An operator of bag-packing lines needs a floor-standing six-axis palletizing robot arm, with its bag gripper. The operator runs the arms itself and pays for every repair, so its own fitters must be able to change motors with hand tools. It needs 500 a year.

The bags are porous woven sacks. They arrive on an existing slatted rest, 600 mm high, with slats at 24 mm pitch and gaps 14 mm wide and 20 mm deep. The pallet stands half a turn away, its long side facing the arm, 550 mm from the turning axis. The halls are dusty and sometimes damp. A bag must stay held if power or air fails. Out of season the arms weld, so each carries a 1.6 kg wire feed unit all year.

The cell floors have four M12 anchor positions on a 244 mm square and two 10 mm pins. Tools fit ISO 9409-1-40-4-M6. A separate cabinet supplies 200 V drives and 24 V; air comes at 6 bar. ISO 10218-1 applies.

The maker is a machine shop with a partner foundry. It cannot cut bevel gears, and tooling money is limited.

| Need | Target |
|---|---|
| Payload at tool face, gripper included | 6 kg |
| Reach, turning axis to wrist centre | 1405 mm |
| Bag | 3 kg, 300 × 120 × 60 to 65 mm |
| Rate | 8 bags a minute |
| Placing error at a bag's corner | 2 mm at most |
| Stack on an 800 × 600 mm pallet | 750 mm, pallet included |
| Mass of arm and gripper | 150 kg at most |
| Change of any motor, one fitter | 1 hour |
| Cost to make, without cabinet | €9,000 |
| Tooling for the whole arm | €80,000 |

# The design

**What the bags ask of the arm**

A 3 kg bag leaves 3 kg of the payload for the gripper. Eight bags a minute gives 7.5 s for each. I allow 0.2 s to reach speed. A half-turn at 158°/s then takes 180/158 + 0.2 = 1.3 s, so two take 2.7 s. Four lifts of about 50° at 145°/s take 2.2 s, and the gripper needs about 1 s. That makes 5.9 s, and these speeds will do.

Suction cups would be the lightest gripper, but woven sacks leak. I take the bag from below with two swinging combs, whose tines pass between the slats.

**Where the motors sit**

The links follow from the reach: 115 mm from the turning axis to the shoulder, 535 mm of lower arm, then a wrist centre 743 mm ahead of the elbow and 135 mm above it. Stretched out, 115 + 535 + √(743² + 135²) = 1405 mm.

The elbow's motor and reducer could stay at the shoulder and work through a push rod. That saves the shoulder 7.7 kg × 9.81 × 0.535 m = 40 N m, but adds a rod and pivots for the operator to maintain. The shoulder can spare the 40 N m, so the motor sits on the elbow.

The wrist motors could also sit at the elbow, driving through nested tubes. Those tubes would fill the hollow roll axis, which I need for cables and air. I put both motors across the root of the wrist fork, each with a toothed belt under a side cover. They cost the elbow 1.2 kg × 9.81 × 0.555 m = 6.5 N m.

J6 could have its motor in line behind the flange, but that blocks the 22 mm bore for the air hose and valve wires. A 1:1 mitre pair turns the corner instead. The shop cannot cut it, so it is bought as a ground pair.

I estimate 16 kg for the lower arm, 15 kg for the elbow with feeder, 9.9 kg for forearm and wrist, and 2.9 kg for the fork. Loaded fork and bag balance about 100 mm beyond the tool face. "Available" is rated / peak, the lesser of what motor and reducer give.

| Axis | Needed, N m | Available, N m | Motor speed, rpm |
|---|---|---|---|
| J1 | 38 kg m² × 13.8 rad/s² = 520, while accelerating | 420 / 1225 | 2910 |
| J2 | 320 holding at full stretch | 412 / 1029 | 2920 |
| J3 | 116 holding | 167 / 412 | 2820 |
| J4 | 11 holding, hand sideways | 36 / 98 | 2890 |
| J5 | 5.9 × 9.81 × 0.18 = 10, and about 1 for the hand | 16 / 37 | 3440 |
| J6 | 0.06 kg m² × 44 rad/s² = 2.6 | 11 / 23 | 5000 |

No balancing spring is needed. J1 to J3 have cycloidal reducers with their own main bearings; J4 to J6 have strain-wave reducers. J1 and J2 share one motor type, and so do J5 and J6, so the operator stocks four types for six axes.

J1's motor stands beside the axis and drives a 102-tooth gear through a 30-tooth pinion. This leaves the centre open for a cable tube of 49 mm bore.

**Iron below, aluminium above**

The base is cast iron and the turret ductile iron. The base does not turn, and the turret's mass lies near the turning axis: even 61.5 kg at about 0.15 m adds only 1.4 kg m² to J1. The castings beyond the shoulder are A356 aluminium, five of them heat-treated to T6. In iron they would weigh 2.7 times as much, and by my estimate would pass both the 150 kg limit and J2's rated torque.

The cost and tooling limits settle the process. Pressure dies for nine aluminium castings, at perhaps €40,000 each, would spend the tooling money several times over, and milling hollow links from solid wastes metal and machine hours. All the castings are sand cast, with draft, and with stock on the faces to be machined. One core forms the lower arm's cable tunnel and the open scoops at both ends, and both joint faces are cut in one set-up.

Fifteen M8 screws join the lower arm to the J2 reducer. At 17 kN each and a friction of 0.15 they hold 2550 N × (9 × 0.052 + 6 × 0.035) m = 1730 N m, against a peak of 1029. Their heads are sunk in the scoop's floor, 34 mm thick. I estimate 49 MPa there under J1's peak torque, still to be tested.

The wrist fork's arms thicken toward their roots, because the mitre gears push them apart with about 220 N at peak torque.

**Stopping when the control fails**

Hard stops stand one degree past each limit of J1 to J3. At J1 a dog under the turret meets the nose of an S355 bar let into the base. The drive's peak pushes it with 1225/0.164 = 7.5 kN. A full-speed overrun brings ½ × 38 × 2.76² = about 145 J, plus the motor rotor's share. This is meant to bend the bar and spare the castings, which a test must show. The bar is laser-cut and held by two screws and two dowels, so it is a cheap spare. J2 and J3 stop on urethane buffers backed by cast posts.

**The fork**

Each comb has fourteen tines, 9 mm wide at 24 mm pitch, which leaves 2.5 mm each side in the slat gaps. They are bent from 3 mm wear steel. If one tine took the whole 60 N of a bag in a fast lift at its tip, it would see 60 × 64.5/13.5 = about 290 MPa. Mild steel would stay bent; steel of 450 HB does not.

A 25 mm air cylinder holds each comb shut. At 5 bar its rod side pulls 189 N on a 28.3 mm lever, or 5.3 N m. The same 60 N on the tips of one comb asks 60 × 0.036 = 2.2 N m. A fast sideways swing asks about 3.2 N m by my estimate. The pad's press, up to 94 N, puts half on each comb, about 22.5 mm inside its pivot: another 47 × 0.0225 = 1.1 N m. The total of 4.3 N m is still to be tested.

A pad with 15 mm of stroke presses the bag onto the tines. Two-coil valves keep their state without power, and a check valve keeps the air. Deck, bearers, levers and guards are laser-cut aluminium, which needs no tooling beyond drill jigs.

**Cables, assembly and repair**

The main harness rises through J1, crosses the shoulder in a sleeve, runs inside the lower arm and enters the forearm through the hollow J4. Air passes a rotary fitting in the tool flange, so only the fine valve wires twist with J6.

Turret, J1 reducer and base are joined on the bench. Then come the J1 and J2 drives, lower arm, elbow, feeder and forearm. The main harness is laid in before the finished wrist goes on, and the tool lines before the fork. Covers follow.

J1 to J3 motors come out with their adapter, seal and gear. J2's motor overhangs J1's by about 10 mm, so to change J1's the fitter must prop the arm and take J2's off first. J2's and J3's motors take their brakes out with them, so each arm must come with a prop for both joints, worked out to bear 320 and 116 N m. It must hold an arm that leans back as well as forward, in whatever pose a dead motor leaves it. The belt lid parts under the J4 motor, so its upper piece lifts away. The wrist motors unplug under the forearm lid. The fork comes off by four screws, reached through slots in the pad.

**Against the brief**

- Payload: to be confirmed by weighing the fork. On estimated masses it is 2.9 + 3 = 5.9 kg, which leaves only 0.1 kg. J2 to J5 hold it within their rated torque; J1 passes its own only while accelerating, and stays under its peak.
- Reach: met, 1405 mm.
- Bag: met. The combs leave about 130 mm between screw heads, and the pad closes on 55 to 70 mm. Tines and dip take 3 + 5 = 8 mm of the slat gaps' 20 mm depth.
- Rate: to be tested; I expect about 6 s a bag.
- Placing error: to be tested. The mitre gears' 0.08 mm backlash alone gives 0.08/30 × 162 = 0.43 mm at the corner.
- Stack: met in height, but the rows need gaps, as described below. With the fork on, J5 stops at 105° down, so the hand hangs plumb only while the forearm is 15° or less above level. At the farthest bag, 1118 mm out, the wrist still reaches about 1110 mm high; it needs 1000.
- Mass: about 130 kg, an estimate to be confirmed by weighing.
- Motor change: missed for J1 to J3 until the prop is worked out. The screws all take hex keys. All six are still to be timed; J1's is the one most likely to miss the hour.
- Cost and tooling: not costed. Nor is it shown that shop and foundry can make 500 a year. Costs and machine hours have to be worked out before release.
- Supplies: met. The motors take 200 V, brakes and valves 24 V, and the fork's cylinders are sized for 5 to 6 bar.
- Floor face: met for the anchors, with four 13.5 mm holes on a 244 mm square. The two reamed 10 mm holes are 192 mm apart; the buyer must still say where the cell's pins stand. Tool face: met, with four M6 on a 40 mm circle, a 25 mm pilot and a 6 mm pin. The flange's collar is 70 mm across, where the standard has 50 for the face, so the front 8 mm are turned down to 50. The fork sits firmly on this narrower ring: its four M6 screws press with about 9 kN each, so it takes 36 kN × (25² + 12.5²)/(4 × 25) mm = 281 N m to lift an edge, and J5's peak is 37.
- Feed unit: met; its 1.6 kg stays on the elbow, within the 15 kg that J2 and J3 hold below their rated torque. Welding with it: missed until the torch cable has a route.
- Holding on power or air failure, and sealing against dust and damp: to be tested. The tool flange is bare steel and needs a coating against rust.
- ISO 10218-1: missed until J2's and J3's buffers can take a full-speed overrun, as described below. The rest of it is to be tested.

Some weak spots stay open. The opening combs reach 138 mm from the centre line, so a bag needs about 80 mm free on each side and rows cannot be laid close. I must ask the buyer whether a stack with such gaps will do; if not, the fork must open in another way, because these combs still reach about 126 mm when their tips just clear the bag. The tips dip 5 mm as they swing, so the bag drops a little. J3's buffers absorb about 30 J, while a full-speed overrun with the motor's rotor brings about 33 J; the post takes the rest. J2's blocks have 1.65 times the urethane and absorb about 50 J, while the arm at full stretch brings ½ × 30 × 2.53² = about 96 J, plus the rotor's share. A casting that could break must not be left such a blow: both joints need larger buffers, sized for the whole of it and for the arm's weight, which pushes on while they give. That may cost them some travel. The encoder cables that pass through J1 bear 900° of twist a metre. With J1's 170° spread over the shorter bundle's 485 mm they see 350° a metre, but if all of it gathered in the 140 mm near the axis they would see about 1,210° and exceed the limit. The bundle needs a guide that spreads the twist. The wrist has a capped 24 mm bore for a torch cable, but the roll axis's 25 mm guide tube is already shared by the other lines, so the torch cable's route is still open. It must run outside the forearm, where it misses that bore, and how far J4 and J6 may then turn has to be worked out. The pneumatic parts' sizes need checking against supplier drawings.

I have yet to put five of these things into the model that follows. Prop, buffers, torch cable, twist guide and flange coating all hold up its release.

design.py (build123d, millimetres) builds the pieces and their assembly, and ends with product, the parts list, where each made piece names the folder of its shop programs. Its other words: bodies: what moves as one, the first standing still; joins: how the copies of a body hold; joints: a tree, each at 0 in the pose drawn; loops: pins that close a linkage; couples: gears, screws, belts and cables; order: each copy with the way it comes from, and how far; show: about six seconds of the product at work; stands: false if it is held, hung or bolted down; mounted: what a wall, door or bench holds; part_of: the larger machine; carries: the load of its use; yearly: how many are made in a year; spec: the ratings, loads, sizes and flows of such a product; drives: what moves each axis; tools: tool points with their payload; harnesses: wires and cables with their ends, holds and runs, cut to length. Part 1 of 5:

FILE: design.py
"""Six-axis hollow-wrist robot, 6 kg at 1405 mm, with a bag fork."""
import functools
import math
from bisect import bisect
from itertools import accumulate
from types import SimpleNamespace as Sizes

from build123d import *


def polar(r, angle):
    return (r * math.cos(math.radians(angle)), r * math.sin(math.radians(angle)))


def ring(count, pcd, phase=0):
    return [polar(pcd / 2, phase + 360 * k / count) for k in range(count)]


def clusters(count, pcd, spread, phase=0):
    return [p for a in spread for p in ring(count, pcd, phase + a)]


def grid(us, vs):
    return [(u, v) for u in us for v in vs]


def flip(rows):
    """The same points or outline, seen from the other side."""
    return [(r[0], -r[1], *r[2:]) for r in rows][::-1]


def corners(*points):
    """An outline is a chain of arcs (centre u, v, radius; hollow ones negative) joined by tangents. This one rounds the corners (u, v, radius)
    of an anticlockwise polygon."""
    arcs = []
    for a, b, c in zip(points[-1:] + points[:-1], points, points[1:] + points[:1]):
        into, out = math.atan2(b[1] - a[1], b[0] - a[0]), math.atan2(c[1] - b[1], c[0] - b[0])
        turn = (out - into + math.pi) % math.tau - math.pi
        r = math.copysign(b[2], turn)
        du, dv = polar(r / math.cos(turn / 2), math.degrees(into + turn / 2) + 90)
        arcs.append((b[0] + du, b[1] + dv, r))
    return arcs


def oblong(u0, u1, v0, v1, r=0):
    return [(u0 + r, v0 + r, r), (u1 - r, v0 + r, r), (u1 - r, v1 - r, r), (u0 + r, v1 - r, r)]


def centred(width, height, r=0, u=0, v=0):
    return oblong(u - width / 2, u + width / 2, v - height / 2, v + height / 2, r)


def inset(arcs, by):
    return [(u, v, r - by) for u, v, r in arcs]


# ---- Axes
J2_AHEAD, J2_HIGH, LOWER_ARM, J4_ABOVE, FOREARM, FLANGE_OUT = 115, 365, 535, 135, 743, 80
SWING, LEAN, RISE, ROLL, TILT = 20, 35, 20, -13, 88
LIMITS = Sizes(J1=(-170, 170), J2=(-80, 150), J3=(-72, 95), J4=(-170, 170), J5=(-122, 122), J6=(-220, 220))  # of the bare arm
FORK_LIMITS = Sizes(J5=(-85, 105))  # with the bag fork on, set in the controller's tool data: deck, valves and hose loop clear the wrist at every J6

# ---- Shop standards
PITCH = {3: 0.5, 4: 0.7, 5: 0.8, 6: 1, 8: 1.25, 10: 1.5, 12: 1.75, 16: 1.5, 20: 1.5, 25: 1.5, 32: 1.5}
CLEAR = {3: 3.4, 4: 4.5, 5: 5.5, 6: 6.6, 8: 9, 10: 11, 12: 13.5}
CAP_HEAD = {3: (5.5, 2.5), 4: (7, 3), 5: (8.5, 4), 6: (10, 5), 8: (13, 6), 10: (16, 8), 12: (18, 10)}  # ISO 4762: head, key
BUTTON_HEAD = {3: (5.7, 1.65, 2), 4: (7.6, 2.2, 2.5), 5: (9.5, 2.75, 3), 8: (14, 4.4, 5)}  # ISO 7380: head, height, key
COUNTERBORE = {3: 6.2, 4: 8, 5: 10, 6: 11, 8: 14.5, 10: 17.5}
STOCK, DRAFT, POST_DRAFT, LEAD_IN = 3, 1.5, 1.1, 0.5
PLAY, WIDE_PLAY = 0.04, 0.1  # on the diameter: pilots and bonded seats, large milled pilots
NIP = 0.1  # a clamped bearing ring stands so far proud
O_RING = Sizes(cord=2, wide=2.8, deep=1.6)  # its groove squeezes it by a fifth
GASKET = Sizes(thick=1, squeezed=0.8)  # under every lid
TIE_MOUNT = Sizes(size=(18, 14), high=11, seat=3.5, seat_d=22)
BUSH_SUNK = 6  # an edge bush in its tube
SEALING_RING = {6: (6.2, 9.9, 1), 8: (8.2, 11.9, 1)}  # DIN 7603 A
CLINCH_NUT = {3: (4.2, 6.3, 1.5), 4: (5.4, 7.9, 2)}  # hole, body, height
WASHER = {8: (8.4, 16, 1.6), 10: (10.5, 20, 2)}  # ISO 7089, 300 HV
DOWEL = Sizes(long=16, sunk=7, room=10, output=8, case=6)  # ISO 2338, in each main reducer's output and case
ZERO_PIN = Sizes(large=6, small=3, deep=4)  # at a joint's zero, a setting pin or two-pin gauge enters a reamed hole in each of its links
STOP_MARGIN = 1  # degrees from the controller's limit to the buffer
KEYS = {19: (6, 12), 14: (5, 9), 8: (3, 5.2)}  # DIN 6885, by shaft: width, and top from the axis
KEY_ROOM = 0.3

# ---- Bought drives: servo motors with brake and encoder, and reducers
SERVO_1500 = Sizes(watts=1500, torque=4.77, square=110, flange=12, pcd=130, bolt=8, bolts=4, pilot=95, shaft=19, journal=25, reach=40, stator=92,
                   brake=135, cap=170, cap_d=72, socket=24, most=4500, grams=6500)
SERVO_750 = Sizes(watts=750, torque=2.39, square=80, flange=8, pcd=90, bolt=6, bolts=4, pilot=70, shaft=19, journal=25, reach=40, stator=72,
                  brake=108, cap=135, cap_d=60, socket=22, most=6000, grams=3000)
SERVO_200 = Sizes(watts=200, torque=0.64, square=60, flange=8, pcd=70, bolt=4, bolts=4, pilot=50, shaft=14, journal=17, reach=30, stator=46, brake=76,
                  cap=98, cap_d=50, socket=18, most=6000, grams=1300)
SERVO_100 = Sizes(watts=100, torque=0.32, square=40, flange=6, pcd=46, bolt=4, bolts=2, pilot=30, shaft=8, journal=10, reach=25, stator=46, brake=70,
                  cap=90, cap_d=38, socket=8, most=6000, grams=600)
J1_UNIT = Sizes(seat=52, carrier=150, bore=66, high=60, pilot=182, flange=222, flange_z=(24, 48), top=64, sleeve=58, hub=90, hub_z=70, o_ring=72,
                case_bolts=ring(8, 204, 12.5), out_bolts=clusters(3, 120, (-25, 0, 25)), gear_bolts=ring(6, 78),
                case_pin=[polar(102, 35)], out_pin=[(-60, 0)])
J2_UNIT = Sizes(flange=190, thick=24, pilot=160, back=20, out=43, carrier=136, o_ring=36, bolt=8, case_bolts=ring(16, 175, 11.25),
                out_bolt=8, grip=24, out_bolts=clusters(3, 104, (-20, 0, 20), 25) + clusters(3, 70, (-15, 15), 25),
                case_pin=[(87.5, 0)], out_pin=[polar(52, 85)])
J3_UNIT = Sizes(flange=145, thick=20, pilot=122, back=18, out=37, carrier=100, o_ring=36, bolt=6, case_bolts=ring(16, 134, 11.25),
                out_bolt=10, grip=14, out_bolts=clusters(3, 69, (-19, 19), 30), case_pin=[(67, 0)], out_pin=[(0, 38)])
INPUT_GEAR = Sizes(hub=30, hub_end=45, shank=20, end=77, start=4)  # along the shaft from the motor's flange
J4_UNIT = Sizes(seat=154, flange=110, thick=20, out_d=80, out=40, shaft=46, bore=30, tail=14, case_bolts=ring(12, 100, 15),
                out_bolts=ring(8, 66, 22.5), in_bolts=ring(6, 38), case_pin=[(0, -50)], out_pin=[(33, 0)])
WRIST_UNIT = Sizes(seat=49, flange=62, rim=2.5, grip=4.5, thick=7, pilot=50, room=45, cup=42.7, floor=-5, mouth=1.5, deep=14, out_d=38, out=16,
                   heads=-9.2, hub=20, hub_z=9, case_bolts=ring(12, 56, 15), out_bolts=ring(6, 27, 30), in_bolts=ring(3, 13),
                   case_pin=[polar(28, 150)], out_pin=[(-13.5, 0)])  # the flat type of size 17
RATIO = Sizes(J1=32.54, J2=121, J3=121, J4=50, J5=100, J6=50)
WRIST_RATING = Sizes(J5=(16, 37), J6=(11, 23))  # N m, rated and peak, of the flat type at these ratios

# ---- Gears and belts
SPUR = Sizes(module=1.5, wheel=102, pinion=30, face=12, pinion_face=15, backlash=0.1, bearing=81, z=121, hub_z=38)
J1_MOTOR_AT = polar(SPUR.module * (SPUR.wheel + SPUR.pinion) / 2, SPUR.bearing)
# A shim of 0.2 to 0.8 behind each mitre gear sets the pair's backlash, 9 minutes of arc. The wheel's shim lies on its spigot, which ends a gap short
# of the tool flange's shoulder: its screws clamp the J6 bearing whichever shim is picked.
MITRE = Sizes(module=2, teeth=30, face=8, backlash=0.08, web=27, shim=0.5, spigot=1, gap=0.6)
BELT = Sizes(pitch=5, width=9, line=0.57, back=1.6, groove=3.2, deep=2.1, land=9.9)  # HTD 5M
J4_TEETH, WRIST_TEETH = (25, 40), (15, 18)
# The two pulleys of a belt have their flanges on opposite sides. A motor's pulley is keyed, and has a set screw on the key and one on the shaft.
PULLEY = Sizes(hub=7.5, wall=6, long=19.5, driven=12.5, recess=1.5, seat=3.5, set_screws=(0, 90))
BELT_FLOAT = (BELT.land - BELT.width) / 2
MOTOR_PLATE = 4
ADAPTER = Sizes(thick=12, spigot=56, spigot_h=4, recess=3.5, seal=(30, 45, 7), bore=33, o_ring=60)

# ---- Base
BASE = Sizes(plate=276, plate_h=14, pad=56, pad_h=18, foot_r=154, drum_r=148, top=122, room_r=137, deck=(40, 55), neck_x=-145, neck_w=216, neck_h=107,
             window=(120, 16, 88), sole=5)
ANCHORS = grid((-122, 122), (-122, 122))
FLOOR_PINS = [(96, 124), (-96, 124)]  # reamed for the two dowels that place the robot in its cell
EARTH_BOLT = (-94, -127)  # for the cell's earth strap
DRAIN_HOLES = ring(4, 230, 45)  # they also hold the casting on its fixture
SOLE_PLATE = Sizes(r=140, sheet=1.5, z=4.5, ear=6, ear_r=144)  # keeps the harness off the floor
SOLE_BOLTS = ring(4, 2 * SOLE_PLATE.ear_r, 45)
BASE_TIES = [(-98, -12), (-98, 26)]
BOX = Sizes(width=208, height=96, deep=77, z=56, sheet=1.5, flange=3, mouth=(180, 78, 8), bolts=grid((-96, 96), (-40, 40)))
BOX_WALL = BOX.deep - BOX.flange - GASKET.squeezed
BOX_SPACER = Sizes(d=8, bore=6, long=BOX_WALL - BOX.sheet)
EARTH_SCREW = Sizes(at=(-76, 56), lug=0.8)  # on the neck, inside the box
MEDIA_BOX = Sizes(long=43, width=80, high=44, x=-200, y=25, window=(26, 56), port_z=24, ports=(-17, 17))
BULKHEAD_HOLE = 12.2
POWER_SOCKET = Sizes(at=(32, -22), long=113, wide=43, high=28, levers=57, cutout=(86, 35),
                     bolts=grid((-51.5, 51.5), (-16, 16)))  # Han 16 B bulkhead housing
ENCODER_SOCKET = Sizes(at=(32, 28), square=33.3, flange=2, shell=28.6, high=13.5, tail=27, hole=27.5,
                       bolts=grid((-13.5, 13.5), (-13.5, 13.5)))  # MIL-DTL-26482 bayonet receptacle, shell 18
SOCKET_TAIL = 10
BATTERY_LID = Sizes(at=(-58, 0), size=(64, 80), sheet=2, window=(54, 56), bolts=grid((-26, 26), (-35, 35)))
CELL = Sizes(d=14.5, long=50, strap=20, foam=2, squeezed=1.4, bolts=grid((-21.5, 21.5), (0,)))  # ER14505
BOARD = Sizes(size=(50, 44), thick=1.6, lift=22, bolts=grid((-20, 20), (-17, 17)))  # on the battery lid, over the cells
RATING_PLATE = Sizes(size=(38, 40), sheet=0.5, x=-123, z=42)
CABLE_TUBE = Sizes(d=55, bore=49, flange=84, thick=4, top=150, bolts=ring(4, 70, 45), seal=(55, 70, 8))
# J1's stop is let into the base's rim, behind the turret. Its nose bears the drive's peak torque, 7.5 kN. An overrun at full speed, 140 J,
# bends it 40 degrees at 14 kN, which spares the castings; the bar is then replaced
STOP_BAR = Sizes(inner=136, outer=155, half=88, nose=11, root=148, relief=3, reach=176, z=106, sheet=15, bolts=clusters(1, 291, (-22, 22), 180),
                 pins=clusters(1, 294, (-31, 31), 180), pin=10, sunk=6)
STOP_DOG = Sizes(inner=164, outer=175, wide=40, z=108.5, swell=75)  # cast under a swell of the turret's skirt; it meets the bar's nose at 171 degrees
GREASE_DRAIN = Sizes(angle=60, r=60, z=45.5, mouth=146, d=6, o_ring=8, rib=(18, 5))  # from under the J1 reducer, through the deck

# ---- Turret: the cheek's rows are height, rear, front, far side, near side, fullness, parting
TURRET = Sizes(hub_r=133, hub_z=100, skirt_r=161, skirt=(126, 146), drum_r=149, deck=208, gear_room=138, floor=150, room_r=139, ceiling=199, well=128,
               j2_seat=-5, j2_back=37)
CHEEK = [(190, -62, 136, -35, 46, 4, 0), (212, -52, 144, -35, 32, 4.5, 0), (245, -40, 160, -35, 19, 5, 0), (280, -28, 179, -35, 11, 6, 0),
         (325, -12, 205, -35, 9, 8, 0), (365, 12, 215, -35, 9, 9, 0)]
CHEEK_ROOM = [(180, -45, 118, -25, 32, 3.5, 0), (212, -40, 128, -25, 21, 4, 0), (245, -29, 144, -25, 9, 4, 0), (272, -20, 152, -25, 3, 4, 0)]
SHOULDER_R = 100
TURRET_FIXINGS = Sizes(swell=[(163, -26)], floor=grid((-110,), (-32, 32)))  # hold the casting on its fixture; the last two drain its cable room
DRUM_PLUGS = [(-121, 161, 8), (-130, 195, 5), (-130, 163, 5)]  # angle, height and thread of the blanked holes for a dress pack
BLISTER = [(-34, 165, 203, -10, 128, 8, 0), (-10, 160, 222, -10, 143, 10, 0), (16, 155, 236, -10, 146, 11, 0), (60, 155, 233, -10, 139, 11, 0),
           (100, 155, 230, -10, 124, 11, 0), (126, 155, 216, -10, 84, 9, 0)]
LIFTING_TAB = Sizes(outline=oblong(96, 150, 430, 482, 3), thick=16, holes=[(110, 473), (136, 473)])
J2_ZERO = (8, 108)  # from J2, in the lifting tab and in the arm's lug
CONDUIT_HOOD = Sizes(x=-76, z=231, outline=oblong(-76, -20, 190, 252, 8), half=24, screw=(-66, 0, 250))
HATCH = Sizes(r=146, edge=-78, sheet=2, window=corners((-86, -46, 8), (-86, 92, 8), (-126, 27, 80), (-119, -46, 8)),
              bolts=[polar(132, 180 + 15 * k) for k in range(-3, 2)])
# The sleeve's gland stands on a plate behind the blister's wall. The hand hole under the plate opens the cable room beside the J1 axis
GLAND_PLATE = Sizes(seat=214, sheet=3, outline=corners((-19, -129, 5), (62, -129, 30), (99, -103, 5), (99, -48, 5), (-19, -48, 5)),
                    window=corners((-5, -119, 12), (59, -119, 20), (86, -100, 12), (86, -56, 12), (-5, -56, 12)),
                    bolts=[(-11, -55), (-11, -121), (92.5, -99), (91, -55), (44, -124)], gland=(52, -94))
BLISTER_WELL = corners((-50, -132, 2), (63, -132, 33), (102, -104.5, 8), (102, -45, 8), (-50, -45, 2))  # it drains onto the deck
SLEEVE_GLAND = Sizes(thread=32, across=36, high=30, bore=17, nut=(41, 7))  # grips 11 to 21; a clip holds the sleeve on its cap nut
SLEEVE_CLIP = Sizes(wide=9, band=0.7, z=9)  # DIN 3017
MOTOR_GLAND = (-92, 132, 176)
DECK_SADDLE = Sizes(at=(-101, -67), turn=-62)
DECK_PLUG = Sizes(at=(-60, -42), thread=16, d=22, high=4)
# Stops of J2 and J3: the arm's cast lug spans an arc, from +x toward +z, and meets a buffer that leans on a cast post
J2_STOP = Sizes(r=(102, 128), arc=(78, 116), lug_y=-25, seat_y=-23, post_y=-42, buffer=36, screw=26, grip=13, post=25)
J3_STOP = Sizes(r=(76, 100), arc=(-87, -73), lug_y=-42.5, seat_y=-41, post_y=-56, buffer=30, screw=22, grip=8, post=18, root=60)

# ---- Lower arm: rows are distance from J2, rear, front, inner side, outer side, fullness, parting
ARM_ROWS = [(-93, -93, 93, 45, 88, (7, 8), 69), (30, -88, 93, 45, 93, (7, 8), 69), (68, -73, 82, 45, 101, (7, 7), 69),
            (110, -69, 58, 45, 115, (7, 5), 69), (155, -73, 40, 41, 129, (7, 4), 69),
            (200, -74, 27, 41, 135, (6, 3), 69), (260, -75, 19, 57, 135, (5, 3), 69), (320, -77, 18, 60, 135, (5, 3), 69),
            (390, -75, 23, 58, 135, (5, 3), 69),
            (450, -58, 35, 58, 120, (6, 4), 69), (495, -53, 52, 58, 106, (7, 6), 69), (598, -63, 63, 58, 95, (7, 8), 69)]
ARM_ENDS = dict(start=(93, "z"), end=(63, "z"))
ARM_TUNNEL = [(112, -44, 4, 83, 121, 3, 101), (165, -52, 10, 72, 123, 3.2, 97), (200, -62, 14, 69, 124, 3.5, 95), (260, -66, 10, 68, 127, 3.5, 95),
              (320, -68, 9, 69, 127, 3.5, 95), (375, -63, 8, 77, 124, 3.5, 100), (410, -52, 7, 82, 123, 3.2, 102),
              (448, -40, 6, 92, 122, 3, 107)]
LOWER_SCOOP = Sizes(floor=82, outline=[(0, 0, 83), (-2, 174, 18), (-44, 174, 18), (-262, 120, -202)])
UPPER_SCOOP = Sizes(floor=91, outline=[(-46, 398, 16), (-4, 398, 16), (308, 366, -295), (0, 535, 54), (-125, 482, -80)])
ARM_SADDLES = [(-21, 209, 0), (-29, 363, 0)]
ARM_FACE = -134
ARM_FIXINGS = [(-46, 78, LOWER_SCOOP.floor), (38, 83, LOWER_SCOOP.floor), (-28, 468, UPPER_SCOOP.floor)]  # hold it on its fixture
ARM_TIES = [(-20, 168, 70), (-24, 408, 80)]  # in the mouths of the tunnel
SADDLE = Sizes(bore=16, high=15, width=14, sheet=1.5, long=46, bolts=grid((-16.5, 16.5), (0,)))

# ---- Elbow housing: the neck's rows run from J3 toward the roll drum
ELBOW = Sizes(j3_seat=-25, j3_back=15, neck_angle=44, rear=100, nose=184, wall=144, pad=116, tube_pad=124, hood=122, hood_edge=18, crown=(150, 80.5))
NECK = [(-80, -80, 80, -18, 28, 8, 0), (30, -84, 72, -19, 29, 7, 0), (70, -85, 38, -27, 36, 5, 0), (110, -85, -6, -40, 46, 4, 0),
        (150, -85, -8, -46, 48, 3.5, 0), (185, -83, -20, -36, 36, 2.6, 0), (204, -78, -40, -18, 18, 2.2, 0)]
NECK_ROOM = [(80, -72, -12, -19, 27, 3, 0), (110, -76, -15, -31, 37, 3.5, 0), (146, -76, -17, -36, 38, 3, 0)]
ROLL_DRUM = [(0, 96, 0), (73, 98, 0), (82, 158, 30), (57, 186, 0), (0, 188, 0)]
HOOD = corners((68, 141, 22), (132, 62, 22), (184, 122, 30), (181, 196, 36), (68, 193, 22))
HOOD_ROOM = corners((106, 111, 12), (133, 77, 12), (176, 126, 24), (173, 187, 28), (106, 184, 12))
BELT_ROOM = corners((-52, 99, 10), (50, 99, 14), (70, 150, 30), (30, 201, 30), (-32, 199, 12), (-50, 182, 8), (-108, 181, 8), (-108, 114, 5),
                    (-66, 114, 8))
BELT_LID = Sizes(outline=corners((-56, 86, 12), (55, 86, 16), (78, 152, 44), (34, 209, 40), (-34, 207, 24), (-55, 191, 10), (-118, 189, 18),
                                 (-118, 110, 10), (-70, 110, 4)), thick=10, edge=8,
                 split=116, lower_bolts=[(-44, 92.5), (42, 92.5)], upper_bolts=[(0, 203.5), (-113.5, 150)], cable_way=oblong(-19, 27, 98, 152, 14))
BELT_GASKET = Sizes(thick=2, squeezed=1.7, split=137, holes=[(-4, 110, 15), (8, 137, 10), (-8, 137, 7)])  # closes round the motor and each bundle
SPOUT = Sizes(x=114, y=-92, z=90, angle=39)
J4_CENTRES = 60
J4_MOTOR_AT = polar(J4_CENTRES, 168)
J4_PLATE = Sizes(outline=corners((-46, -31, 4), (31, -31, 4), (38, 45, 4), (23, 45, 4), (10, 31, 4), (-46, 31, 8)),
                 slots=[(-38, -18), (-38, 14), (30, 39)])
GUIDE = Sizes(d=28, bore=25, long=96, sheet=3, outline=[(-13, -24, 8), (28, -24, 8), (54, -12, 5), (54, 20, 5), (28, 20, 8), (-13, 20, 8)],
              bolts=[(54, -3), (54, 11)], pins=[(53, -12), (53, 20)], bush=(28.2, 32, 12))  # its far end lies in a bush in the roll hub
FEEDER = Sizes(bracket=corners((-106, 58, 6), (-62, 22, 6), (-38, 58, 6), (12, 58, 6), (12, 150, 6), (-90, 146, 6)), sheet=5,
               bolts=[(-60, 42), (-22, 67)], feet=[(-76, 84), (-4, 94), (-78, 132)], motor=(-40, 116), motor_d=46, tie=(2, 132),
               frame=corners((-104, 60, 4), (-70, 56, 4), (-42, 74, 20), (8, 84, 4), (8, 146, 3), (-88, 146, 3), (-90, 92, 6), (-104, 86, 3)),
               rolls=grid((-55, -27), (108, 132)), face=-24, top=146,
               motor_bolts=grid((-18, 18), (-18, 18)), knobs=[(-82, 0), (-2, 0)], caps=[(-82, 126), (-47, 80), (0, 91)], union=(-88, 72),
               valve=(-104, -8, 73), clamp=(2, -40, 110))

# ---- Forearm: rows are distance from J3, underside, top, the two sides, fullness, parting
HUB = Sizes(skirt=185, face=207, d=104, skirt_d=112, spigot=50, bore=32, bolts=[polar(46, angle) for angle in (50, 90, 130, 255, 285)])
FOREARM_ROWS = [(204, -52, 52, -52, 52, 2, 0), (226, -52, 51, -52, 52, 2, 0), (248, -51, 48, -47, 47, 2.3, 0), (292, -34, 47, -39, 39, 3.4, 0),
                (370, -31, 48, -38, 38, 4, 0),
                (440, -28, 49, -38, 38, 4, 0), (468, -36, 50, -43, 43, 3.6, 0), (491, -50, 48, -49, 49, 3, 0)]
FOREARM_ROOM = [(180, -19, 19, -19, 19, 2, 0), (245, -20, 20, -20, 20, 2, 0), (292, -28, 37, -33, 33, 3, 0), (370, -25, 38, -33, 33, 3.6, 0),
                (415, -21, 38, -32, 32, 3.6, 0), (450, -22, 34, -24, 24, 2.4, 0), (488, -30, 28, -24, 24, 2.2, 0), (515, -30, 28, -24, 24, 2.2, 0)]
WRIST_JOINT = Sizes(x=488, bolts=grid((-35, 35), (28,)), chin_bolts=grid((-22, 22), (-32,)), dowels=[(0, 40), (0, -39)],
                    wire_way=oblong(-39, 39, 3, 17, 6))
TORCH_WAY = Sizes(z=-16, d=24)  # through the chin, for a welding torch's cable; capped while the arm carries the fork
SCREW_POCKET = Sizes(flange=10, long=36, wide=15, under=5.5)  # the lower ones
FOREARM_LID = Sizes(z=42, outline=oblong(262, 462, -29, 29, 9), seat=oblong(260, 464, -50, 50, 11), window=oblong(305, 448, -21, 21, 9), deep=24,
                    sheet=4, bolts=grid((272, 332, 392, 452), (-25, 25)))
FOREARM_PAD = Sizes(outline=oblong(290, 351, -7, 15, 3), y=40)  # on each side
FOREARM_TIE = (345, -26)

# ---- Wrist
WRIST_OUTLINE = [(514, 12, 25), (572, -70, -70), (697, -51, -30), (FOREARM, 0, 37), (730, 76, -39), (572, -54, 120), (510, 41, 21)]
CHIN = [(485, -50, 48, -49, 49, 3, 0), (493, -47, 48, -49, 49, 3, 0), (505, -30, 46, -49, 49, 3.6, 0), (524, -12, 40, -47, 47, 4, 0),
        (550, 2, 30, -42, 42, 4, 0)]
FORK = Sizes(inner=43.5, floor=50, face=57, rim=4, box=(504, 606), box_z=(3, 57), front=616, ledge=43, window=(45, 43), zero=46.5, zero_z=-37.5)
FORK_ARM = Sizes(root=30, tip=706, floor=54.5, start=604)  # each arm thickens toward its root, against the mitre gears' thrust
COVER = Sizes(high=16, wall=3.5, edge=5, stock=4, seat=6,
              bolts=[(518, -8.5), (555, 1.5), (652, -9), (703, -17.5), (555, 61), (650, 48), (714, 35)])
J5_MOTOR_AT, J6_MOTOR_AT = (583, 34), (527, 34)
WRIST_PLATE = Sizes(outline=corners((-34.5, -18, 3), (-22, -20, 3), (21, -20, 3), (31.5, -4, 3), (31.5, 4, 3), (21, 20, 3), (-22, 20, 3),
                                    (-34.5, 18, 3)), slots=[(-28, -11), (-28, 11), (26.5, 0)])
LINE_WAY = Sizes(d=14, z=10, bores=grid((-3.2, 3.2), (0,)), bore=4.2)  # hose and valve wires slide in a wiper bush
HAND = Sizes(half=42, ear_r=37, barrel_r=41.5, slot=17, wall=21, room=64, face=52, bolts=ring(6, 76.5, 30), port=(35, -16), port_z=35.5,
             zero=(36, 36))
TILT_BEARING, FLANGE_BEARING = (50, 65, 7), (45, 70, 10)  # 6810 and RB4510
FLANGE_SEAL, SLEEVE_SEAL = (52, 62, 5), (28, 35, 4)
WHEEL_BACK = HAND.face - FLANGE_BEARING[2] - MITRE.shim
FLANGE_SHOULDER = WHEEL_BACK + MITRE.spigot + MITRE.gap
CAP = Sizes(d=28, thick=4)  # shuts the mitre gears' room, and the torch way in the wrist's chin
RETAINER = Sizes(d=83, thick=8)
TOOL_FACE = Sizes(d=50, rim=8, collar=70, pilot=25, bore=22, bolts=ring(4, 40, 45), pin=(20, 0), gear_bolts=ring(6, 36.5),
                  gear_pin=[(0, 18.25)])  # ISO 9409-1-40-4-M6

# ---- Bag fork: x along it, z away from the tool face
GRIP = Sizes(adapter=6, deck=(260, 94, 4), bearers=(-104.2, -40, 40, 104.2), bearer=6, bolts=(-32, 32), pivot=(40, 44), shaft=8, shaft_long=250,
             levers=(-96, 0, 96), lever=8,
             pin=(42, 75), rail_y=75, rail_z=143, rail=(330, 12, 6), guard_z=101, guard=(216, 20, 2), ram_x=67.5, stroke=15, tie_x=119)
RAM = Sizes(bore=25, rod=12, square=40, barrel=(20, 57.5), cover=5, ears=(5, 10), ear_r=10, piston=27, ports=(25.5, 46.5))  # CQ2D25-15 type
ROD_END = Sizes(bore=6, ball=12.7, wide=9, eye=20, eye_wide=6.8)  # ISO 12240-4 series K, M6 male
CLEVIS_SLEEVE = GRIP.levers[2] - GRIP.lever / 2 - GRIP.ram_x - ROD_END.wide / 2
HOSE_ELBOW = Sizes(square=8, high=9, outlet=6)  # barbed, M5
THROTTLE_KNOB = Sizes(d=7, high=3.5)  # push-lock; each elbow of a ram throttles the air that leaves it, and so sets its comb's speed
SWIVEL = Sizes(at=(0, -3.5), across=12, d=10.4, high=22.5)  # in the flange's bore: J6 turns without twisting the hose
WIRE_SLOT = Sizes(y=6.5, outline=[(-4, 0, 3), (4, 0, 3)], bore=4.2)  # beside the swivel; it passes the valves' plug
ADAPTER_SPIGOT = 4
AIR = Sizes(least=0.5, most=0.6)  # MPa
BAG = Sizes(kg=3, jolt=2)  # with the fork's own 2.9 kg it stays within the payload; the tines bear twice its weight in a fast lift
BEARER = Sizes(outline=corners((-42, 10, 1), (42, 10, 1), (53, 38, 8), (50, 56, 8), (-50, 56, 8), (-53, 38, 8)), window=oblong(-26, 26, 16, 42, 8),
               bolts=grid((-4.5, 4.5), (49,)))
LEVER = corners((31, 33, 9), (50, 32, 9), (87, 80, 14), (85, 150, 3), (75, 150, 0), (75, 86, 2), (33, 84, 8))
TINE = Sizes(count=14, pitch=24, width=9, sheet=3, top=107, bottom=165, y=70, tip=4, bend=9)
PAD = Sizes(size=(122, 70, 2), z=90, stroke=15, bolts=grid((0,), (-8, 8)), body=(17, 42), body_z=(17, 78), yoke=10, piston=36, ports=(25, 66),
            rods=grid((0,), (-13.5, 13.5)),  # TN10x15 type
            windows=(-46, -16, 16, 46))  # the inner windows pass a driver to the flange's screws
PAD_SPACER = (4.3, 8, GRIP.bearers[2] - (GRIP.bearer + PAD.body[0]) / 2)
VALVES = Sizes(x=68, size=(44, 52, 14), valve=(10, 82, 16), switch=(10, 26, 14), bolts=[(-16, -22), (16, 22)], window=(34, 34), inlet=(-10, 7),
               socket=(10, 7), left=[(11, -10), (11, 8)], right=[(-11, -7.5), (0, -13)], pad=[(-11, 7.5), (0, 13)])
HOSE_D = 4


# ---- Lofted bodies
def section(x, y0, y1, z0, z1, n, mid, slope, side):
    """The outline across X at x: y0 to y1 wide at height mid, z0 to z1 high. n: 2 an ellipse, 3 full, 6 nearly square; (above, below) if they
    differ. Both halves lean in from mid by slope, the draft."""
    y, half, edges = (y0 + y1) / 2, (y1 - y0) / 2, []
    for high, power in zip((z1 - mid, z0 - mid), n if isinstance(n, tuple) else (n, n)):
        if abs(high) < 1e-6:
            edges.append(Edge.make_line((x, y1, mid), (x, y0, mid)))
            continue
        lean = min(slope * abs(high), 0.6 * half)
        turns = [k * math.pi / 400 for k in range(401)]
        rise = [abs(math.sin(t)) ** (2 / power) if 0 < k < 400 else 0 for k, t in enumerate(turns)]
        fine = [Vector(x, y + (half - lean * r) * math.copysign(abs(math.cos(t)) ** (2 / power), math.cos(t)), mid + high * r)
                for t, r in zip(turns, rise)]
        run = [0, *accumulate((b - a).length for a, b in zip(fine, fine[1:]))]
        spots = [(bisect(run, s := run[-1] * k / 12) - 1, s) for k in range(1, 12)]
        points = [fine[0], *(fine[i] + (fine[i + 1] - fine[i]) * ((s - run[i]) / (run[i + 1] - run[i])) for i, s in spots), fine[-1]]
        ways = [Vector(0, -lean, way * high).normalized() * (run[-1] / 12) for way in (1, -1)]
        edges.append(Edge.make_spline(points, ways, parameters=list(range(13)), scale=False))
    return Wire([edges[side < 0], Edge.make_line((x, y0, mid), (x, y1, mid))] if side else edges)


def rounded(s, depth, how):
    """Rows that close the end s over depth: a "dome", a barrel about "y" or "z" (which narrows at its tip, for draft), or "flat" with an edge of
    that radius."""
    x, y0, y1, z0, z1, n, mid = s
    y, out = (y0 + y1) / 2, []
    for f in (0.12, 0.2, 0.3, 0.4, 0.5, 0.6, 0.7, 0.8, 0.87, 0.93, 0.97, 0.99, 1):
        fy, fz = {"dome": (f, f), "y": (1, f), "z": (f, 1 - (1 - f) ** 4 * 1.3), "flat": (1, 1)}[how]
        edge = abs(depth) * (1 - f) * (how == "flat")
        out.append((x + depth * (1 - math.sqrt(1 - f * f)), y + (y0 - y) * fy + edge, y + (y1 - y) * fy - edge, mid + (z0 - mid) * fz + edge,
                    mid + (z1 - mid) * fz - edge, n, mid))
    return out


def even(rows):
    """Rows at even steps, on curves that pass through the given ones and never overshoot them: a loft through uneven sections bulges."""
    flat = [(*r[:5], *(r[5] if isinstance(r[5], tuple) else (r[5], r[5])), r[6]) for r in rows]
    steps = [math.hypot(b[0] - a[0], max(abs(v - u) for u, v in zip(a[1:5], b[1:5]))) for a, b in zip(flat, flat[1:])]
    rates = [[(v - u) / h for u, v in zip(a, b)] for a, b, h in zip(flat, flat[1:], steps)]
    slopes = [rates[0], *([2 * p * q / (p + q) if p * q > 0 else 0 for p, q in zip(a, b)] for a, b in zip(rates, rates[1:])), rates[-1]]
    out, count = [], min(max(round(sum(steps) / 15), 20), 40)
    for i in range(count):
        s, k = i * sum(steps) / (count - 1), 0
        while k < len(steps) - 1 and s > steps[k]:
            s, k = s - steps[k], k + 1
        t, h = s / steps[k], steps[k]
        r = [(1 + 2 * t) * (1 - t) ** 2 * a + t * (1 - t) ** 2 * h * p + t * t * (3 - 2 * t) * b + t * t * (t - 1) * h * q
             for a, b, p, q in zip(flat[k], flat[k + 1], slopes[k], slopes[k + 1])]
        out.append((*r[:5], (r[5], r[6]), r[7]))
    return out


def laid(rows, wall, start, end, past):
    rows = [(*r[:5], r[5] if len(r) > 5 else 2.5, r[6] if len(r) > 6 else (r[3] + r[4]) / 2) for r in rows]
    if wall:
        slope = lambda k, i: (rows[min(k + 1, len(rows) - 1)][i] - rows[max(k - 1, 0)][i]) / (rows[min(k + 1,
                len(rows) - 1)][0] - rows[max(k - 1, 0)][0])
        rows = [(r[0], *(r[i] + wall * math.hypot(1, slope(k, i)) * (1 if i % 2 else -1) for i in range(1, 5)), *r[5:]) for k, r in enumerate(rows)]
    for way, how in ((1, start), (-1, end)):
        first, rest = (rows[0], rows[1:]) if way > 0 else (rows[-1], rows[-2::-1])
        first = (first[0] + way * (wall if how else -past * bool(wall)), *first[1:])
        rows = ((rounded(first, way * max(how[0] - wall, 1), how[1]) if how else [first]) + rest)[::way]
    return even(rows)


def body(rows, wall=0.0, start=None, end=None, side=0, past=1.0, draft=1.5, at=Plane.XY):
    """A smooth solid along X through rows (x, y0, y1, z0, z1, n, mid); n and mid may be left off; mid = z0 (a flat bottom) is for solid bodies
    with square or dome ends only.
    start, end: (depth, "dome", "y", "z" or "flat") closes that end inside the first or last x, round or with an edge radius, and the next row
    lies further in than depth; None cuts it square and leaves it open.
    With wall: the room inside, which runs past an open end. side: 1 or -1 gives only what lies above or below mid; a room then reaches 1 past
    it, so that a half shell is the one less the other. at: where X, Y and Z lie."""
    rows = [(*r[:6], r[6] - side * bool(wall)) for r in laid(rows, wall, start, end, past)]
    near = [(rows[max(k - 1, 0)], rows[min(k + 1, len(rows) - 1)]) for k in range(len(rows))]
    steep = [min(math.hypot(1, max(abs(b[1] - a[1]), abs(b[2] - a[2])) / (b[0] - a[0])), 4) for a, b in near]
    return Solid.make_loft([at * section(*r, math.tan(math.radians(draft)) * s, side) for r, s in zip(rows, steep)])


# ---- Sketch planes, named for the way they face
def top(z, x=0, y=0):
    return Plane((x, y, z), (1, 0, 0), (0, 0, 1))


def under(z, x=0, y=0):
    return Plane((x, y, z), (1, 0, 0), (0, 0, -1))


def near(y, x=0, z=0):
    return Plane((x, y, z), (1, 0, 0), (0, -1, 0))


def far(y, x=0, z=0):
    return Plane((x, y, z), (1, 0, 0), (0, 1, 0))


def front(x, y=0, z=0):
    return Plane((x, y, z), (0, 1, 0), (1, 0, 0))


def rear(x, y=0, z=0):
    return Plane((x, y, z), (0, 1, 0), (-1, 0, 0))


# ---- Sketches
def spans(arcs):
    """Start, middle and end of each arc of an outline."""
    normals = [math.degrees(math.atan2(b[1] - a[1], b[0] - a[0]) - math.acos((a[2] - b[2]) / math.dist(a[:2], b[:2])))
               for a, b in zip(arcs, arcs[1:] + arcs[:1])]
    out = []
    for (u, v, r), start, end in zip(arcs, normals[-1:] + normals[:-1], normals):
        sweep = (end - start) % 360 if r > 0 else -((start - end) % 360)
        out.append([(u + du, v + dv) for du, dv in (polar(r, start + sweep * f) for f in (0, 0.5, 1))])
    return out


def sketch(plane, arcs):
    edges, rim = [], spans(arcs)
    for this, following in zip(rim, rim[1:] + rim[:1]):
        if math.dist(this[0], this[2]) > 1e-6:
            edges.append(Edge.make_three_point_arc(*this))
        edges.append(Edge.make_line(this[2], following[0]))
    return Face(Wire(edges)).moved(plane.location)


def disc(plane, d, at=(0, 0)):
    return Face(Wire.make_circle(d / 2, Plane((*at, 0)))).moved(plane.location)


def half_section(plane, profile):
    """A profile of (radius, height) or (radius, height, corner radius) about the plane's normal."""
    through = Plane(plane.origin, plane.x_dir, -plane.y_dir)
    return sketch(through, corners(*[(*p, 0)[:3] for p in profile]))


def spun(plane, profile):
    return Solid.revolve(half_section(plane, profile), 360, Axis(plane.origin, plane.z_dir))


def cone(plane, d, high, draft=DRAFT):
    return Solid.make_cone(d / 2, d / 2 - high * math.tan(math.radians(draft)), high, plane)


def pad(plane, arcs, high, edge=0, draft=DRAFT):
    """A drafted pad on an outline, its top edge rounded."""
    face = sketch(Plane.XY, arcs)
    solid = Solid.extrude_taper(face, (0, 0, high), draft) if draft else Solid.extrude(face, (0, 0, high))
    return (solid.fillet(edge, solid.faces().sort_by(Axis.Z)[-1].edges()) if edge else solid).moved(plane.location)


def both_ways(arcs, half, edge=0, draft=DRAFT):
    """A pad drafted both ways from the parting at y = 0."""
    return pad(near(0), arcs, half, edge, draft).fuse(pad(far(0), flip(arcs), half, edge, draft))


def strip(path, sheet):
    """The edge of a bent strip. The path (u, v, inner radius) is its right-hand face."""
    right, left = [], []
    for k, (u, v, r) in enumerate(path):
        ways = [math.atan2(b[1] - a[1], b[0] - a[0]) for a, b in zip(path[max(k - 1, 0):k + 1], path[max(k, 1):k + 2])]
        turn = (ways[-1] - ways[0] + math.pi) % math.tau - math.pi
        du, dv = polar(sheet / math.cos(turn / 2), math.degrees(ways[0] + turn / 2) + 90)
        right.append((u, v, r + sheet * (turn > 0)))
        left.append((u + du, v + dv, r + sheet * (turn < 0)))
    return corners(*right, *left[::-1])


def flank(module, teeth, backlash):
    """Radius and half the tooth's angle along a 20 degree involute, root to tip."""
    pitch_r, pressure = module * teeth / 2, math.radians(20)
    base_r, root_r = pitch_r * math.cos(pressure), pitch_r - 1.25 * module
    involute = lambda a: math.tan(a) - a
    half = (math.pi * module / 2 - backlash) / (2 * pitch_r) + involute(pressure)
    return [(r, half - involute(math.acos(min(base_r / r, 1)))) for r in (root_r + 2.25 * module * k / 4 for k in range(5))]


def gear_sketch(plane, teeth):
    side, edges = flank(SPUR.module, teeth, SPUR.backlash), []
    for k in range(teeth):
        up, down, following = ([Vector(*polar(r, 360 * n / teeth + way * math.degrees(a))) for r, a in side]
                               for n, way in ((k, -1), (k, 1), (k + 1, -1)))
        edges += [Edge.make_spline(up), Edge.make_line(up[-1], down[-1]), Edge.make_spline(down[::-1]), Edge.make_line(down[0], following[0])]
    return Face(Wire(edges)).moved(plane.location)


# ---- Machined features. Each works on the open BuildPart and is listed in FEATURES for the piece's programs.
FEATURES = []
CENTRE = [(0, 0)]


def cut_round(plane, points, profile):
    add([spun(Plane(plane.from_local_coords(p), plane.x_dir, plane.z_dir), profile) for p in points], mode=Mode.SUBTRACT)


def turned(profile):
    FEATURES.append(Sizes(kind="turned", profile=profile))
    revolve(half_section(Plane.XY, profile), Axis.Z)


def blank(arcs, sheet):
    FEATURES.append(Sizes(kind="blank", arcs=arcs, sheet=sheet))
    extrude(sketch(Plane.XY, arcs), sheet, dir=(0, 0, 1))


def block(plane, arcs, high):
    extrude(sketch(plane, arcs), high, dir=plane.z_dir)


def boss(plane, points, d, high):
    extrude([disc(plane, d, p) for p in points], high, dir=plane.z_dir)


def pierce(plane, points, d, depth):
    FEATURES.append(Sizes(kind="pierce", points=points, d=d))
    cut_round(plane, points, [(0, -depth), (d / 2, -depth), (d / 2, 0), (0, 0)])


def window(plane, arcs, depth):
    FEATURES.append(Sizes(kind="window", arcs=arcs))
    extrude(sketch(plane, arcs), depth, dir=-plane.z_dir, mode=Mode.SUBTRACT)


def drill(plane, points, d, depth, reamed=False):
    FEATURES.append(Sizes(kind="ream" if reamed else "drill", plane=plane, points=points, d=d, depth=depth))
    pilot = [(0, -depth - 1 - 0.3 * (d - 0.2)), (d / 2 - 0.1, -depth - 1), (d / 2 - 0.1, -depth)] if reamed else [(0, -depth - 0.3 * d)]
    cut_round(plane, points, [*pilot, (d / 2, -depth), (d / 2, 0), (0, 0)])


def tap(plane, points, size, depth, drilled=0):
    core, deep = round(size - PITCH[size], 1), drilled or depth + 2 * PITCH[size]
    FEATURES.append(Sizes(kind="tap", plane=plane, points=points, d=size, depth=depth, core=core, deep=deep))
    cut_round(plane, points, [(0, -deep - 0.3 * core), (core / 2, -deep), (core / 2, -depth), (size / 2, -depth), (size / 2, 0), (0, 0)])


def spotface(plane, points, d, above):
    """A flat seat on the plane, sunk from that far above it."""
    FEATURES.append(Sizes(kind="spotface", plane=plane.offset(above), points=points, d=d, depth=above))
    pierce(plane.offset(above), points, d, above)


def counterbore(plane, points, size, sunk, depth):
    """Screw holes whose heads bear on the plane."""
    spotface(plane, points, COUNTERBORE[size], sunk)
    drill(plane, points, CLEAR[size], depth)


def bore(plane, d, depth, cored=0, seat=False, behind=0):
    """A flat-bottomed bore; a seat gets a finish pass and a lead-in. behind: how far the cutter has to reach before it starts."""
    FEATURES.append(Sizes(kind="bore", plane=plane, d=d, depth=depth, cored=cored, seat=seat, behind=behind))
    mouth = [(d / 2, -LEAD_IN), (d / 2 + LEAD_IN, 0)] if seat else [(d / 2, 0)]
    cut_round(plane, CENTRE, [(0, -depth), (d / 2, -depth), *mouth, (0, 0)])


def lead_in(plane, d):
    """For a seat that is bored through from the other side."""
    FEATURES.append(Sizes(kind="lead_in", plane=plane, d=d, seat=True))
    cut_round(plane, CENTRE, [(0, -2 * LEAD_IN), (d / 2 - LEAD_IN, -2 * LEAD_IN), (d / 2 + LEAD_IN, 0), (0, 0)])


def face_groove(ring_bore, z=0, sunk=-O_RING.deep):
    """The section of an O-ring's groove in a face, from the inside outward."""
    inner, outer = ((ring_bore + O_RING.cord + side * O_RING.wide) / 2 for side in (-1, 1))
    return [(inner, z), (inner, z + sunk), (outer, z + sunk), (outer, z)]


def groove(plane, ring_bore):
    FEATURES.append(Sizes(kind="groove", plane=plane, d=ring_bore + O_RING.cord, wide=O_RING.wide, depth=O_RING.deep))
    cut_round(plane, CENTRE, face_groove(ring_bore))


def pocket(plane, arcs, above):
    """Mills an outline down to the plane from that far above it."""
    FEATURES.append(Sizes(kind="pocket", plane=plane.offset(above), arcs=arcs, depth=above))
    window(plane.offset(above), arcs, above)


def skim(plane, arcs, above=2 * STOCK):
    """Faces off all that stands above the plane."""
    FEATURES.append(Sizes(kind="skim", plane=plane.offset(above), arcs=arcs, depth=above))
    window(plane.offset(above), arcs, above)


def keyway(plane, shaft, depth):
    wide, key_top = KEYS[shaft]
    FEATURES.append(Sizes(kind="keyway", wide=wide, to=key_top + KEY_ROOM, depth=depth))
    window(plane, oblong(0, key_top + KEY_ROOM, -wide / 2, wide / 2), depth)


def grease_port(plane, depth):
    spotface(plane, CENTRE, 15, 3)
    tap(plane, CENTRE, 8, 12, depth)


def jig_ream(plane, points, d, depth):
    """Reamed down to the drill's point."""
    FEATURES.append(Sizes(kind="ream", plane=plane, points=points, d=d, depth=depth))
    cut_round(plane, points, [(0, -depth - 1 - 0.3 * d), (d / 2, -depth - 1), (d / 2, 0), (0, 0)])


def zero_hole(plane, d=ZERO_PIN.small):
    jig_ream(plane, CENTRE, d, ZERO_PIN.deep)


def cast(mould):
    add(mould.outer)
    add(mould.cores, mode=Mode.SUBTRACT)


# ---- Seats that several pieces share
def radial(angle, r, z):
    """Faces outward from the z axis."""
    return Plane((*polar(r, angle), z), (0, 0, 1), (*polar(1, angle), 0))


def stop_lug(stop, z=0):
    (inner, outer), (start, end) = stop.r, stop.arc
    return corners(*[(u, z + v, 3) for u, v in (polar(inner, start), polar(outer, start), polar(outer, end), polar(inner, end))])


def stop_faces(stop, turns):
    """Where the lug's faces stand just beyond each end of its turn: the angle, and the way they were going."""
    return [(edge + turn + side * STOP_MARGIN, side) for edge, turn, side in zip(stop.arc, sorted(turns), (-1, 1))]


def beyond(stop, face, start, end, x=0, z=0, spare=0):
    """An outline in the lug's track, from start to end beyond one of its stop faces."""
    (angle, side), (inner, outer) = face, stop.r
    (cos, sin), arcs = polar(1, angle), oblong(inner - spare, outer + spare, *sorted((side * start, side * end)), 2)
    return [(x + u * cos - v * sin, z + u * sin + v * cos, r) for u, v, r in arcs]


def buffer_seats(stop, faces, x=0, z=0):
    return [Plane(near(stop.seat_y, x, z).location * Rot(0, 0, angle) * Pos(sum(stop.r) / 2, side * stop.screw) * Rot(0, 0, 90 - 90 * side))
            for angle, side in faces]


def motor_bolts(servo):
    return ring(servo.bolts, servo.pcd, 45)


J2_FACES, J3_FACES = stop_faces(J2_STOP, [-a for a in LIMITS.J2]), stop_faces(J3_STOP, [-a for a in LIMITS.J3])
J2_BUFFER_SEATS, J3_BUFFER_SEATS = buffer_seats(J2_STOP, J2_FACES, J2_AHEAD, J2_HIGH), buffer_seats(J3_STOP, J3_FACES)
HATCH_TOP = TURRET.deck + GASKET.squeezed + HATCH.sheet
DECK_SADDLE_SEAT = Plane((*DECK_SADDLE.at, HATCH_TOP), (*polar(1, DECK_SADDLE.turn - 90), 0), (0, 0, 1))
J1_FILL = far(TURRET.skirt_r - 2, 0, TURRET.gear_room - 2.5)  # over the reducer
J1_DRAIN = radial(GREASE_DRAIN.angle, GREASE_DRAIN.mouth, GREASE_DRAIN.z)
J1_DRAIN_WELL = [polar(GREASE_DRAIN.r, GREASE_DRAIN.angle)]
J1_ZERO_Z = STOP_DOG.z + 6.5
HATCH_HOLES = HATCH.bolts + [tuple(DECK_SADDLE_SEAT.from_local_coords(p))[:2] for p in SADDLE.bolts]
SPOUT_FACE = Plane((SPOUT.x, SPOUT.y, SPOUT.z), (0, 1, 0), (-polar(1, SPOUT.angle)[0], 0, -polar(1, SPOUT.angle)[1]))
J5_PLATE_SEAT = near(-FORK.ledge, *J5_MOTOR_AT)
J6_PLATE_SEAT = Plane((J6_MOTOR_AT[0], FORK.ledge, J6_MOTOR_AT[1]), (-1, 0, 0), (0, 1, 0))
HAND_PORTS = [top(HAND.port_z, *HAND.port), under(-HAND.port_z, *HAND.port)]  # grease in and out, on the two sides of the mitre wheel

ON_BASE = Location()
ON_TURRET = Rot(0, 0, SWING)
ON_ARM = ON_TURRET * Pos(J2_AHEAD, 0, J2_HIGH) * Rot(0, -LEAN, 0)
ON_ELBOW = ON_ARM * Pos(0, 0, LOWER_ARM) * Rot(0, LEAN - RISE, 0)
ON_FOREARM = ON_ELBOW * Pos(0, 0, J4_ABOVE) * Rot(ROLL, 0, 0)
ON_HAND = ON_FOREARM * Pos(FOREARM, 0, 0) * Rot(0, TILT, 0)
ON_TOOL = ON_HAND * Plane((FLANGE_OUT, 0, 0), (0, 0, 1), (1, 0, 0)).location


# ---- Castings. Each mould gives the outer body with its machining stock, and the cores with their prints.
# The foundry solution-treats and ages the five aluminium links to T6 before they are machined.
UPRIGHT = Plane((0, 0, 0), (0, 0, 1), (0, 1, 0))
LENGTHWISE = near(0)


def upright(rows, **ends):
    """A body that rises along z; the rows' last two sizes run toward -y."""
    turned_over = [(s, a, b, -w1, -w0, n[::-1] if isinstance(n, tuple) else n, -mid) for s, a, b, w0, w1, n, mid in rows]
    return body(turned_over, at=UPRIGHT, **ends)


def drafted(solid, arcs):
    """Gives flat ends draft from the parting at y = 0."""
    return (Part() + solid) & both_ways(arcs, 200, draft=1.2)


def drafted_disc(r, low, high):
    half = Cylinder(r, 2 * high + 2) & pad(near(0), oblong(-r - 1, r + 1, low, high), r + 1, draft=1.1)
    half = half.fillet(2.5, half.edges().filter_by(GeomType.ELLIPSE))
    return half + mirror(half, Plane.XZ, mode=Mode.PRIVATE)

@functools.cache
def base_mould():
    b, sole = BASE, BASE.sole
    floor, corner = top(-sole), (b.plate - b.pad) / 2
    outer = pad(floor, centred(b.plate - 6, b.plate - 6, 14), b.plate_h + sole, 3).fuse(
        *[pad(floor, centred(b.pad, b.pad, 14, u, v), b.pad_h + 1.5 + sole, 3) for u, v in grid((-corner, corner), (-corner, corner))],
        spun(top(0), [(0, -sole), (b.foot_r, -sole), (b.foot_r - 0.6, b.plate_h + 2, 2), (b.drum_r, b.plate_h + 2, 3), (b.drum_r - 2.2, b.top, 2),
                      (0, b.top)]).split(front(b.neck_x - 4)),
        pad(floor, oblong(b.neck_x - 5, -60, -b.neck_w / 2 - 2, b.neck_w / 2 + 2, 7), b.neck_h + sole, 3))
    wide, sill, lintel = b.window
    room = spun(top(0), [(0, -25), (b.room_r - 3, -25), (b.room_r - 1, -sole), (b.room_r - 3, b.deck[0] + 0.5, 6), (82, b.deck[0] + 0.5),
                         (76, b.deck[0] - STOCK), (24, b.deck[0] - STOCK),
                         (24, b.deck[1] + 2), (82, b.deck[1] + 2), (88, b.deck[1] - 2), (b.room_r, b.deck[1] - 2, 6), (b.room_r, b.top),
                         (b.room_r - 2, b.top + 22), (0, b.top + 22)])
    rib = pad(under(b.deck[0] + 1.5), oblong(74, b.room_r + 4, -GREASE_DRAIN.rib[0] / 2, GREASE_DRAIN.rib[0] / 2, 4), GREASE_DRAIN.rib[1] + 1, 2)
    cored = room.cut(rib.rotate(Axis.Z, GREASE_DRAIN.angle))
    tunnel = pad(front(b.neck_x - 10), oblong(-wide / 2, wide / 2, sill, lintel, 10), 40, draft=0)
    drop_print = pad(floor, oblong(b.neck_x - 36, b.neck_x + 5, -wide / 2 - 6, wide / 2 + 6, 5), lintel + 10)
    return Sizes(outer=outer, cores=[cored.fuse(tunnel)], prints=[room, drop_print], drop_print=drop_print)


def make_base():
    b, mould = BASE, base_mould()
    with BuildPart() as base:
        cast(mould)
        skim(under(0), centred(2 * b.foot_r + 4, 2 * b.foot_r + 16), b.sole)
        bore(under(0), 2 * SOLE_PLATE.r + 2, SOLE_PLATE.z, cored=2 * b.room_r - 8)
        spotface(under(SOLE_PLATE.z), SOLE_BOLTS, 22, SOLE_PLATE.z)
        tap(under(SOLE_PLATE.z), SOLE_BOLTS, 4, 9)
        drill(under(b.deck[0]), DRAIN_HOLES, 8, 16)
        bore(under(b.deck[0] - STOCK), 146, STOCK, cored=44)
        bore(under(b.deck[0]), CABLE_TUBE.d + 2 * O_RING.deep, O_RING.wide, cored=44, seat=True)
        drill(under(b.deck[0]), J1_UNIT.out_bolts, CLEAR[10], 18)
        tap(under(b.deck[0]), CABLE_TUBE.bolts, 4, 7.5)
        spotface(under(b.deck[0] + 2), flip(BASE_TIES), TIE_MOUNT.seat_d, 5)
        tap(under(b.deck[0] + 2), flip(BASE_TIES), 4, 13)
        drill(under(0), ANCHORS, CLEAR[12], b.pad_h + 2)
        bore(top(b.deck[1] + 2), 176, 2, cored=50)
        bore(top(b.deck[1]), J1_UNIT.carrier, b.deck[1] - J1_UNIT.seat, cored=50, seat=True)
        bore(top(J1_UNIT.seat), CABLE_TUBE.d, J1_UNIT.seat - b.deck[0] + 1, cored=44)
        spotface(top(b.pad_h), ANCHORS, 20, 2)
        spotface(top(b.pad_h), [EARTH_BOLT], 13, 2)
        tap(under(0), flip([EARTH_BOLT]), 6, b.pad_h + 4)
        skim(rear(b.neck_x), flip(oblong(-b.neck_w / 2 - 4, b.neck_w / 2 + 4, -4, b.top + 2)), 10)
        tap(rear(b.neck_x, 0, BOX.z), BOX.bolts, 5, 13)
        tap(rear(b.neck_x, *EARTH_SCREW.at), CENTRE, 5, 13)
        drill(under(0), flip(FLOOR_PINS), 10, b.pad_h + 3, reamed=True)
        drill(top(J1_UNIT.seat), J1_UNIT.out_pin, DOWEL.output, DOWEL.sunk, reamed=True)
        pocket(top(STOP_BAR.z), oblong(b.neck_x - 20, -85, -STOP_BAR.half - 0.1, STOP_BAR.half + 0.1, 11), b.top - STOP_BAR.z)
        tap(top(STOP_BAR.z), STOP_BAR.bolts, 8, 13)
        drill(top(STOP_BAR.z), STOP_BAR.pins, STOP_BAR.pin, STOP_BAR.sheet, reamed=True)
        zero_hole(front(b.drum_r - 1.5, 0, J1_ZERO_Z), ZERO_PIN.large)
        well = top(J1_UNIT.seat - O_RING.deep)
        spotface(well, J1_DRAIN_WELL, GREASE_DRAIN.o_ring + 2 * O_RING.cord, O_RING.deep)
        drill(well, J1_DRAIN_WELL, GREASE_DRAIN.d, 5)
        grease_port(J1_DRAIN, GREASE_DRAIN.mouth - GREASE_DRAIN.r + 5)
    return base.part


def reducer_core(unit, seat):
    r = unit.pilot / 2 - STOCK
    return spun(seat, [(0, -62), (22, -62), (24, -unit.back), (r, -unit.back, 4), (r - 1.5, 36), (0, 36)])
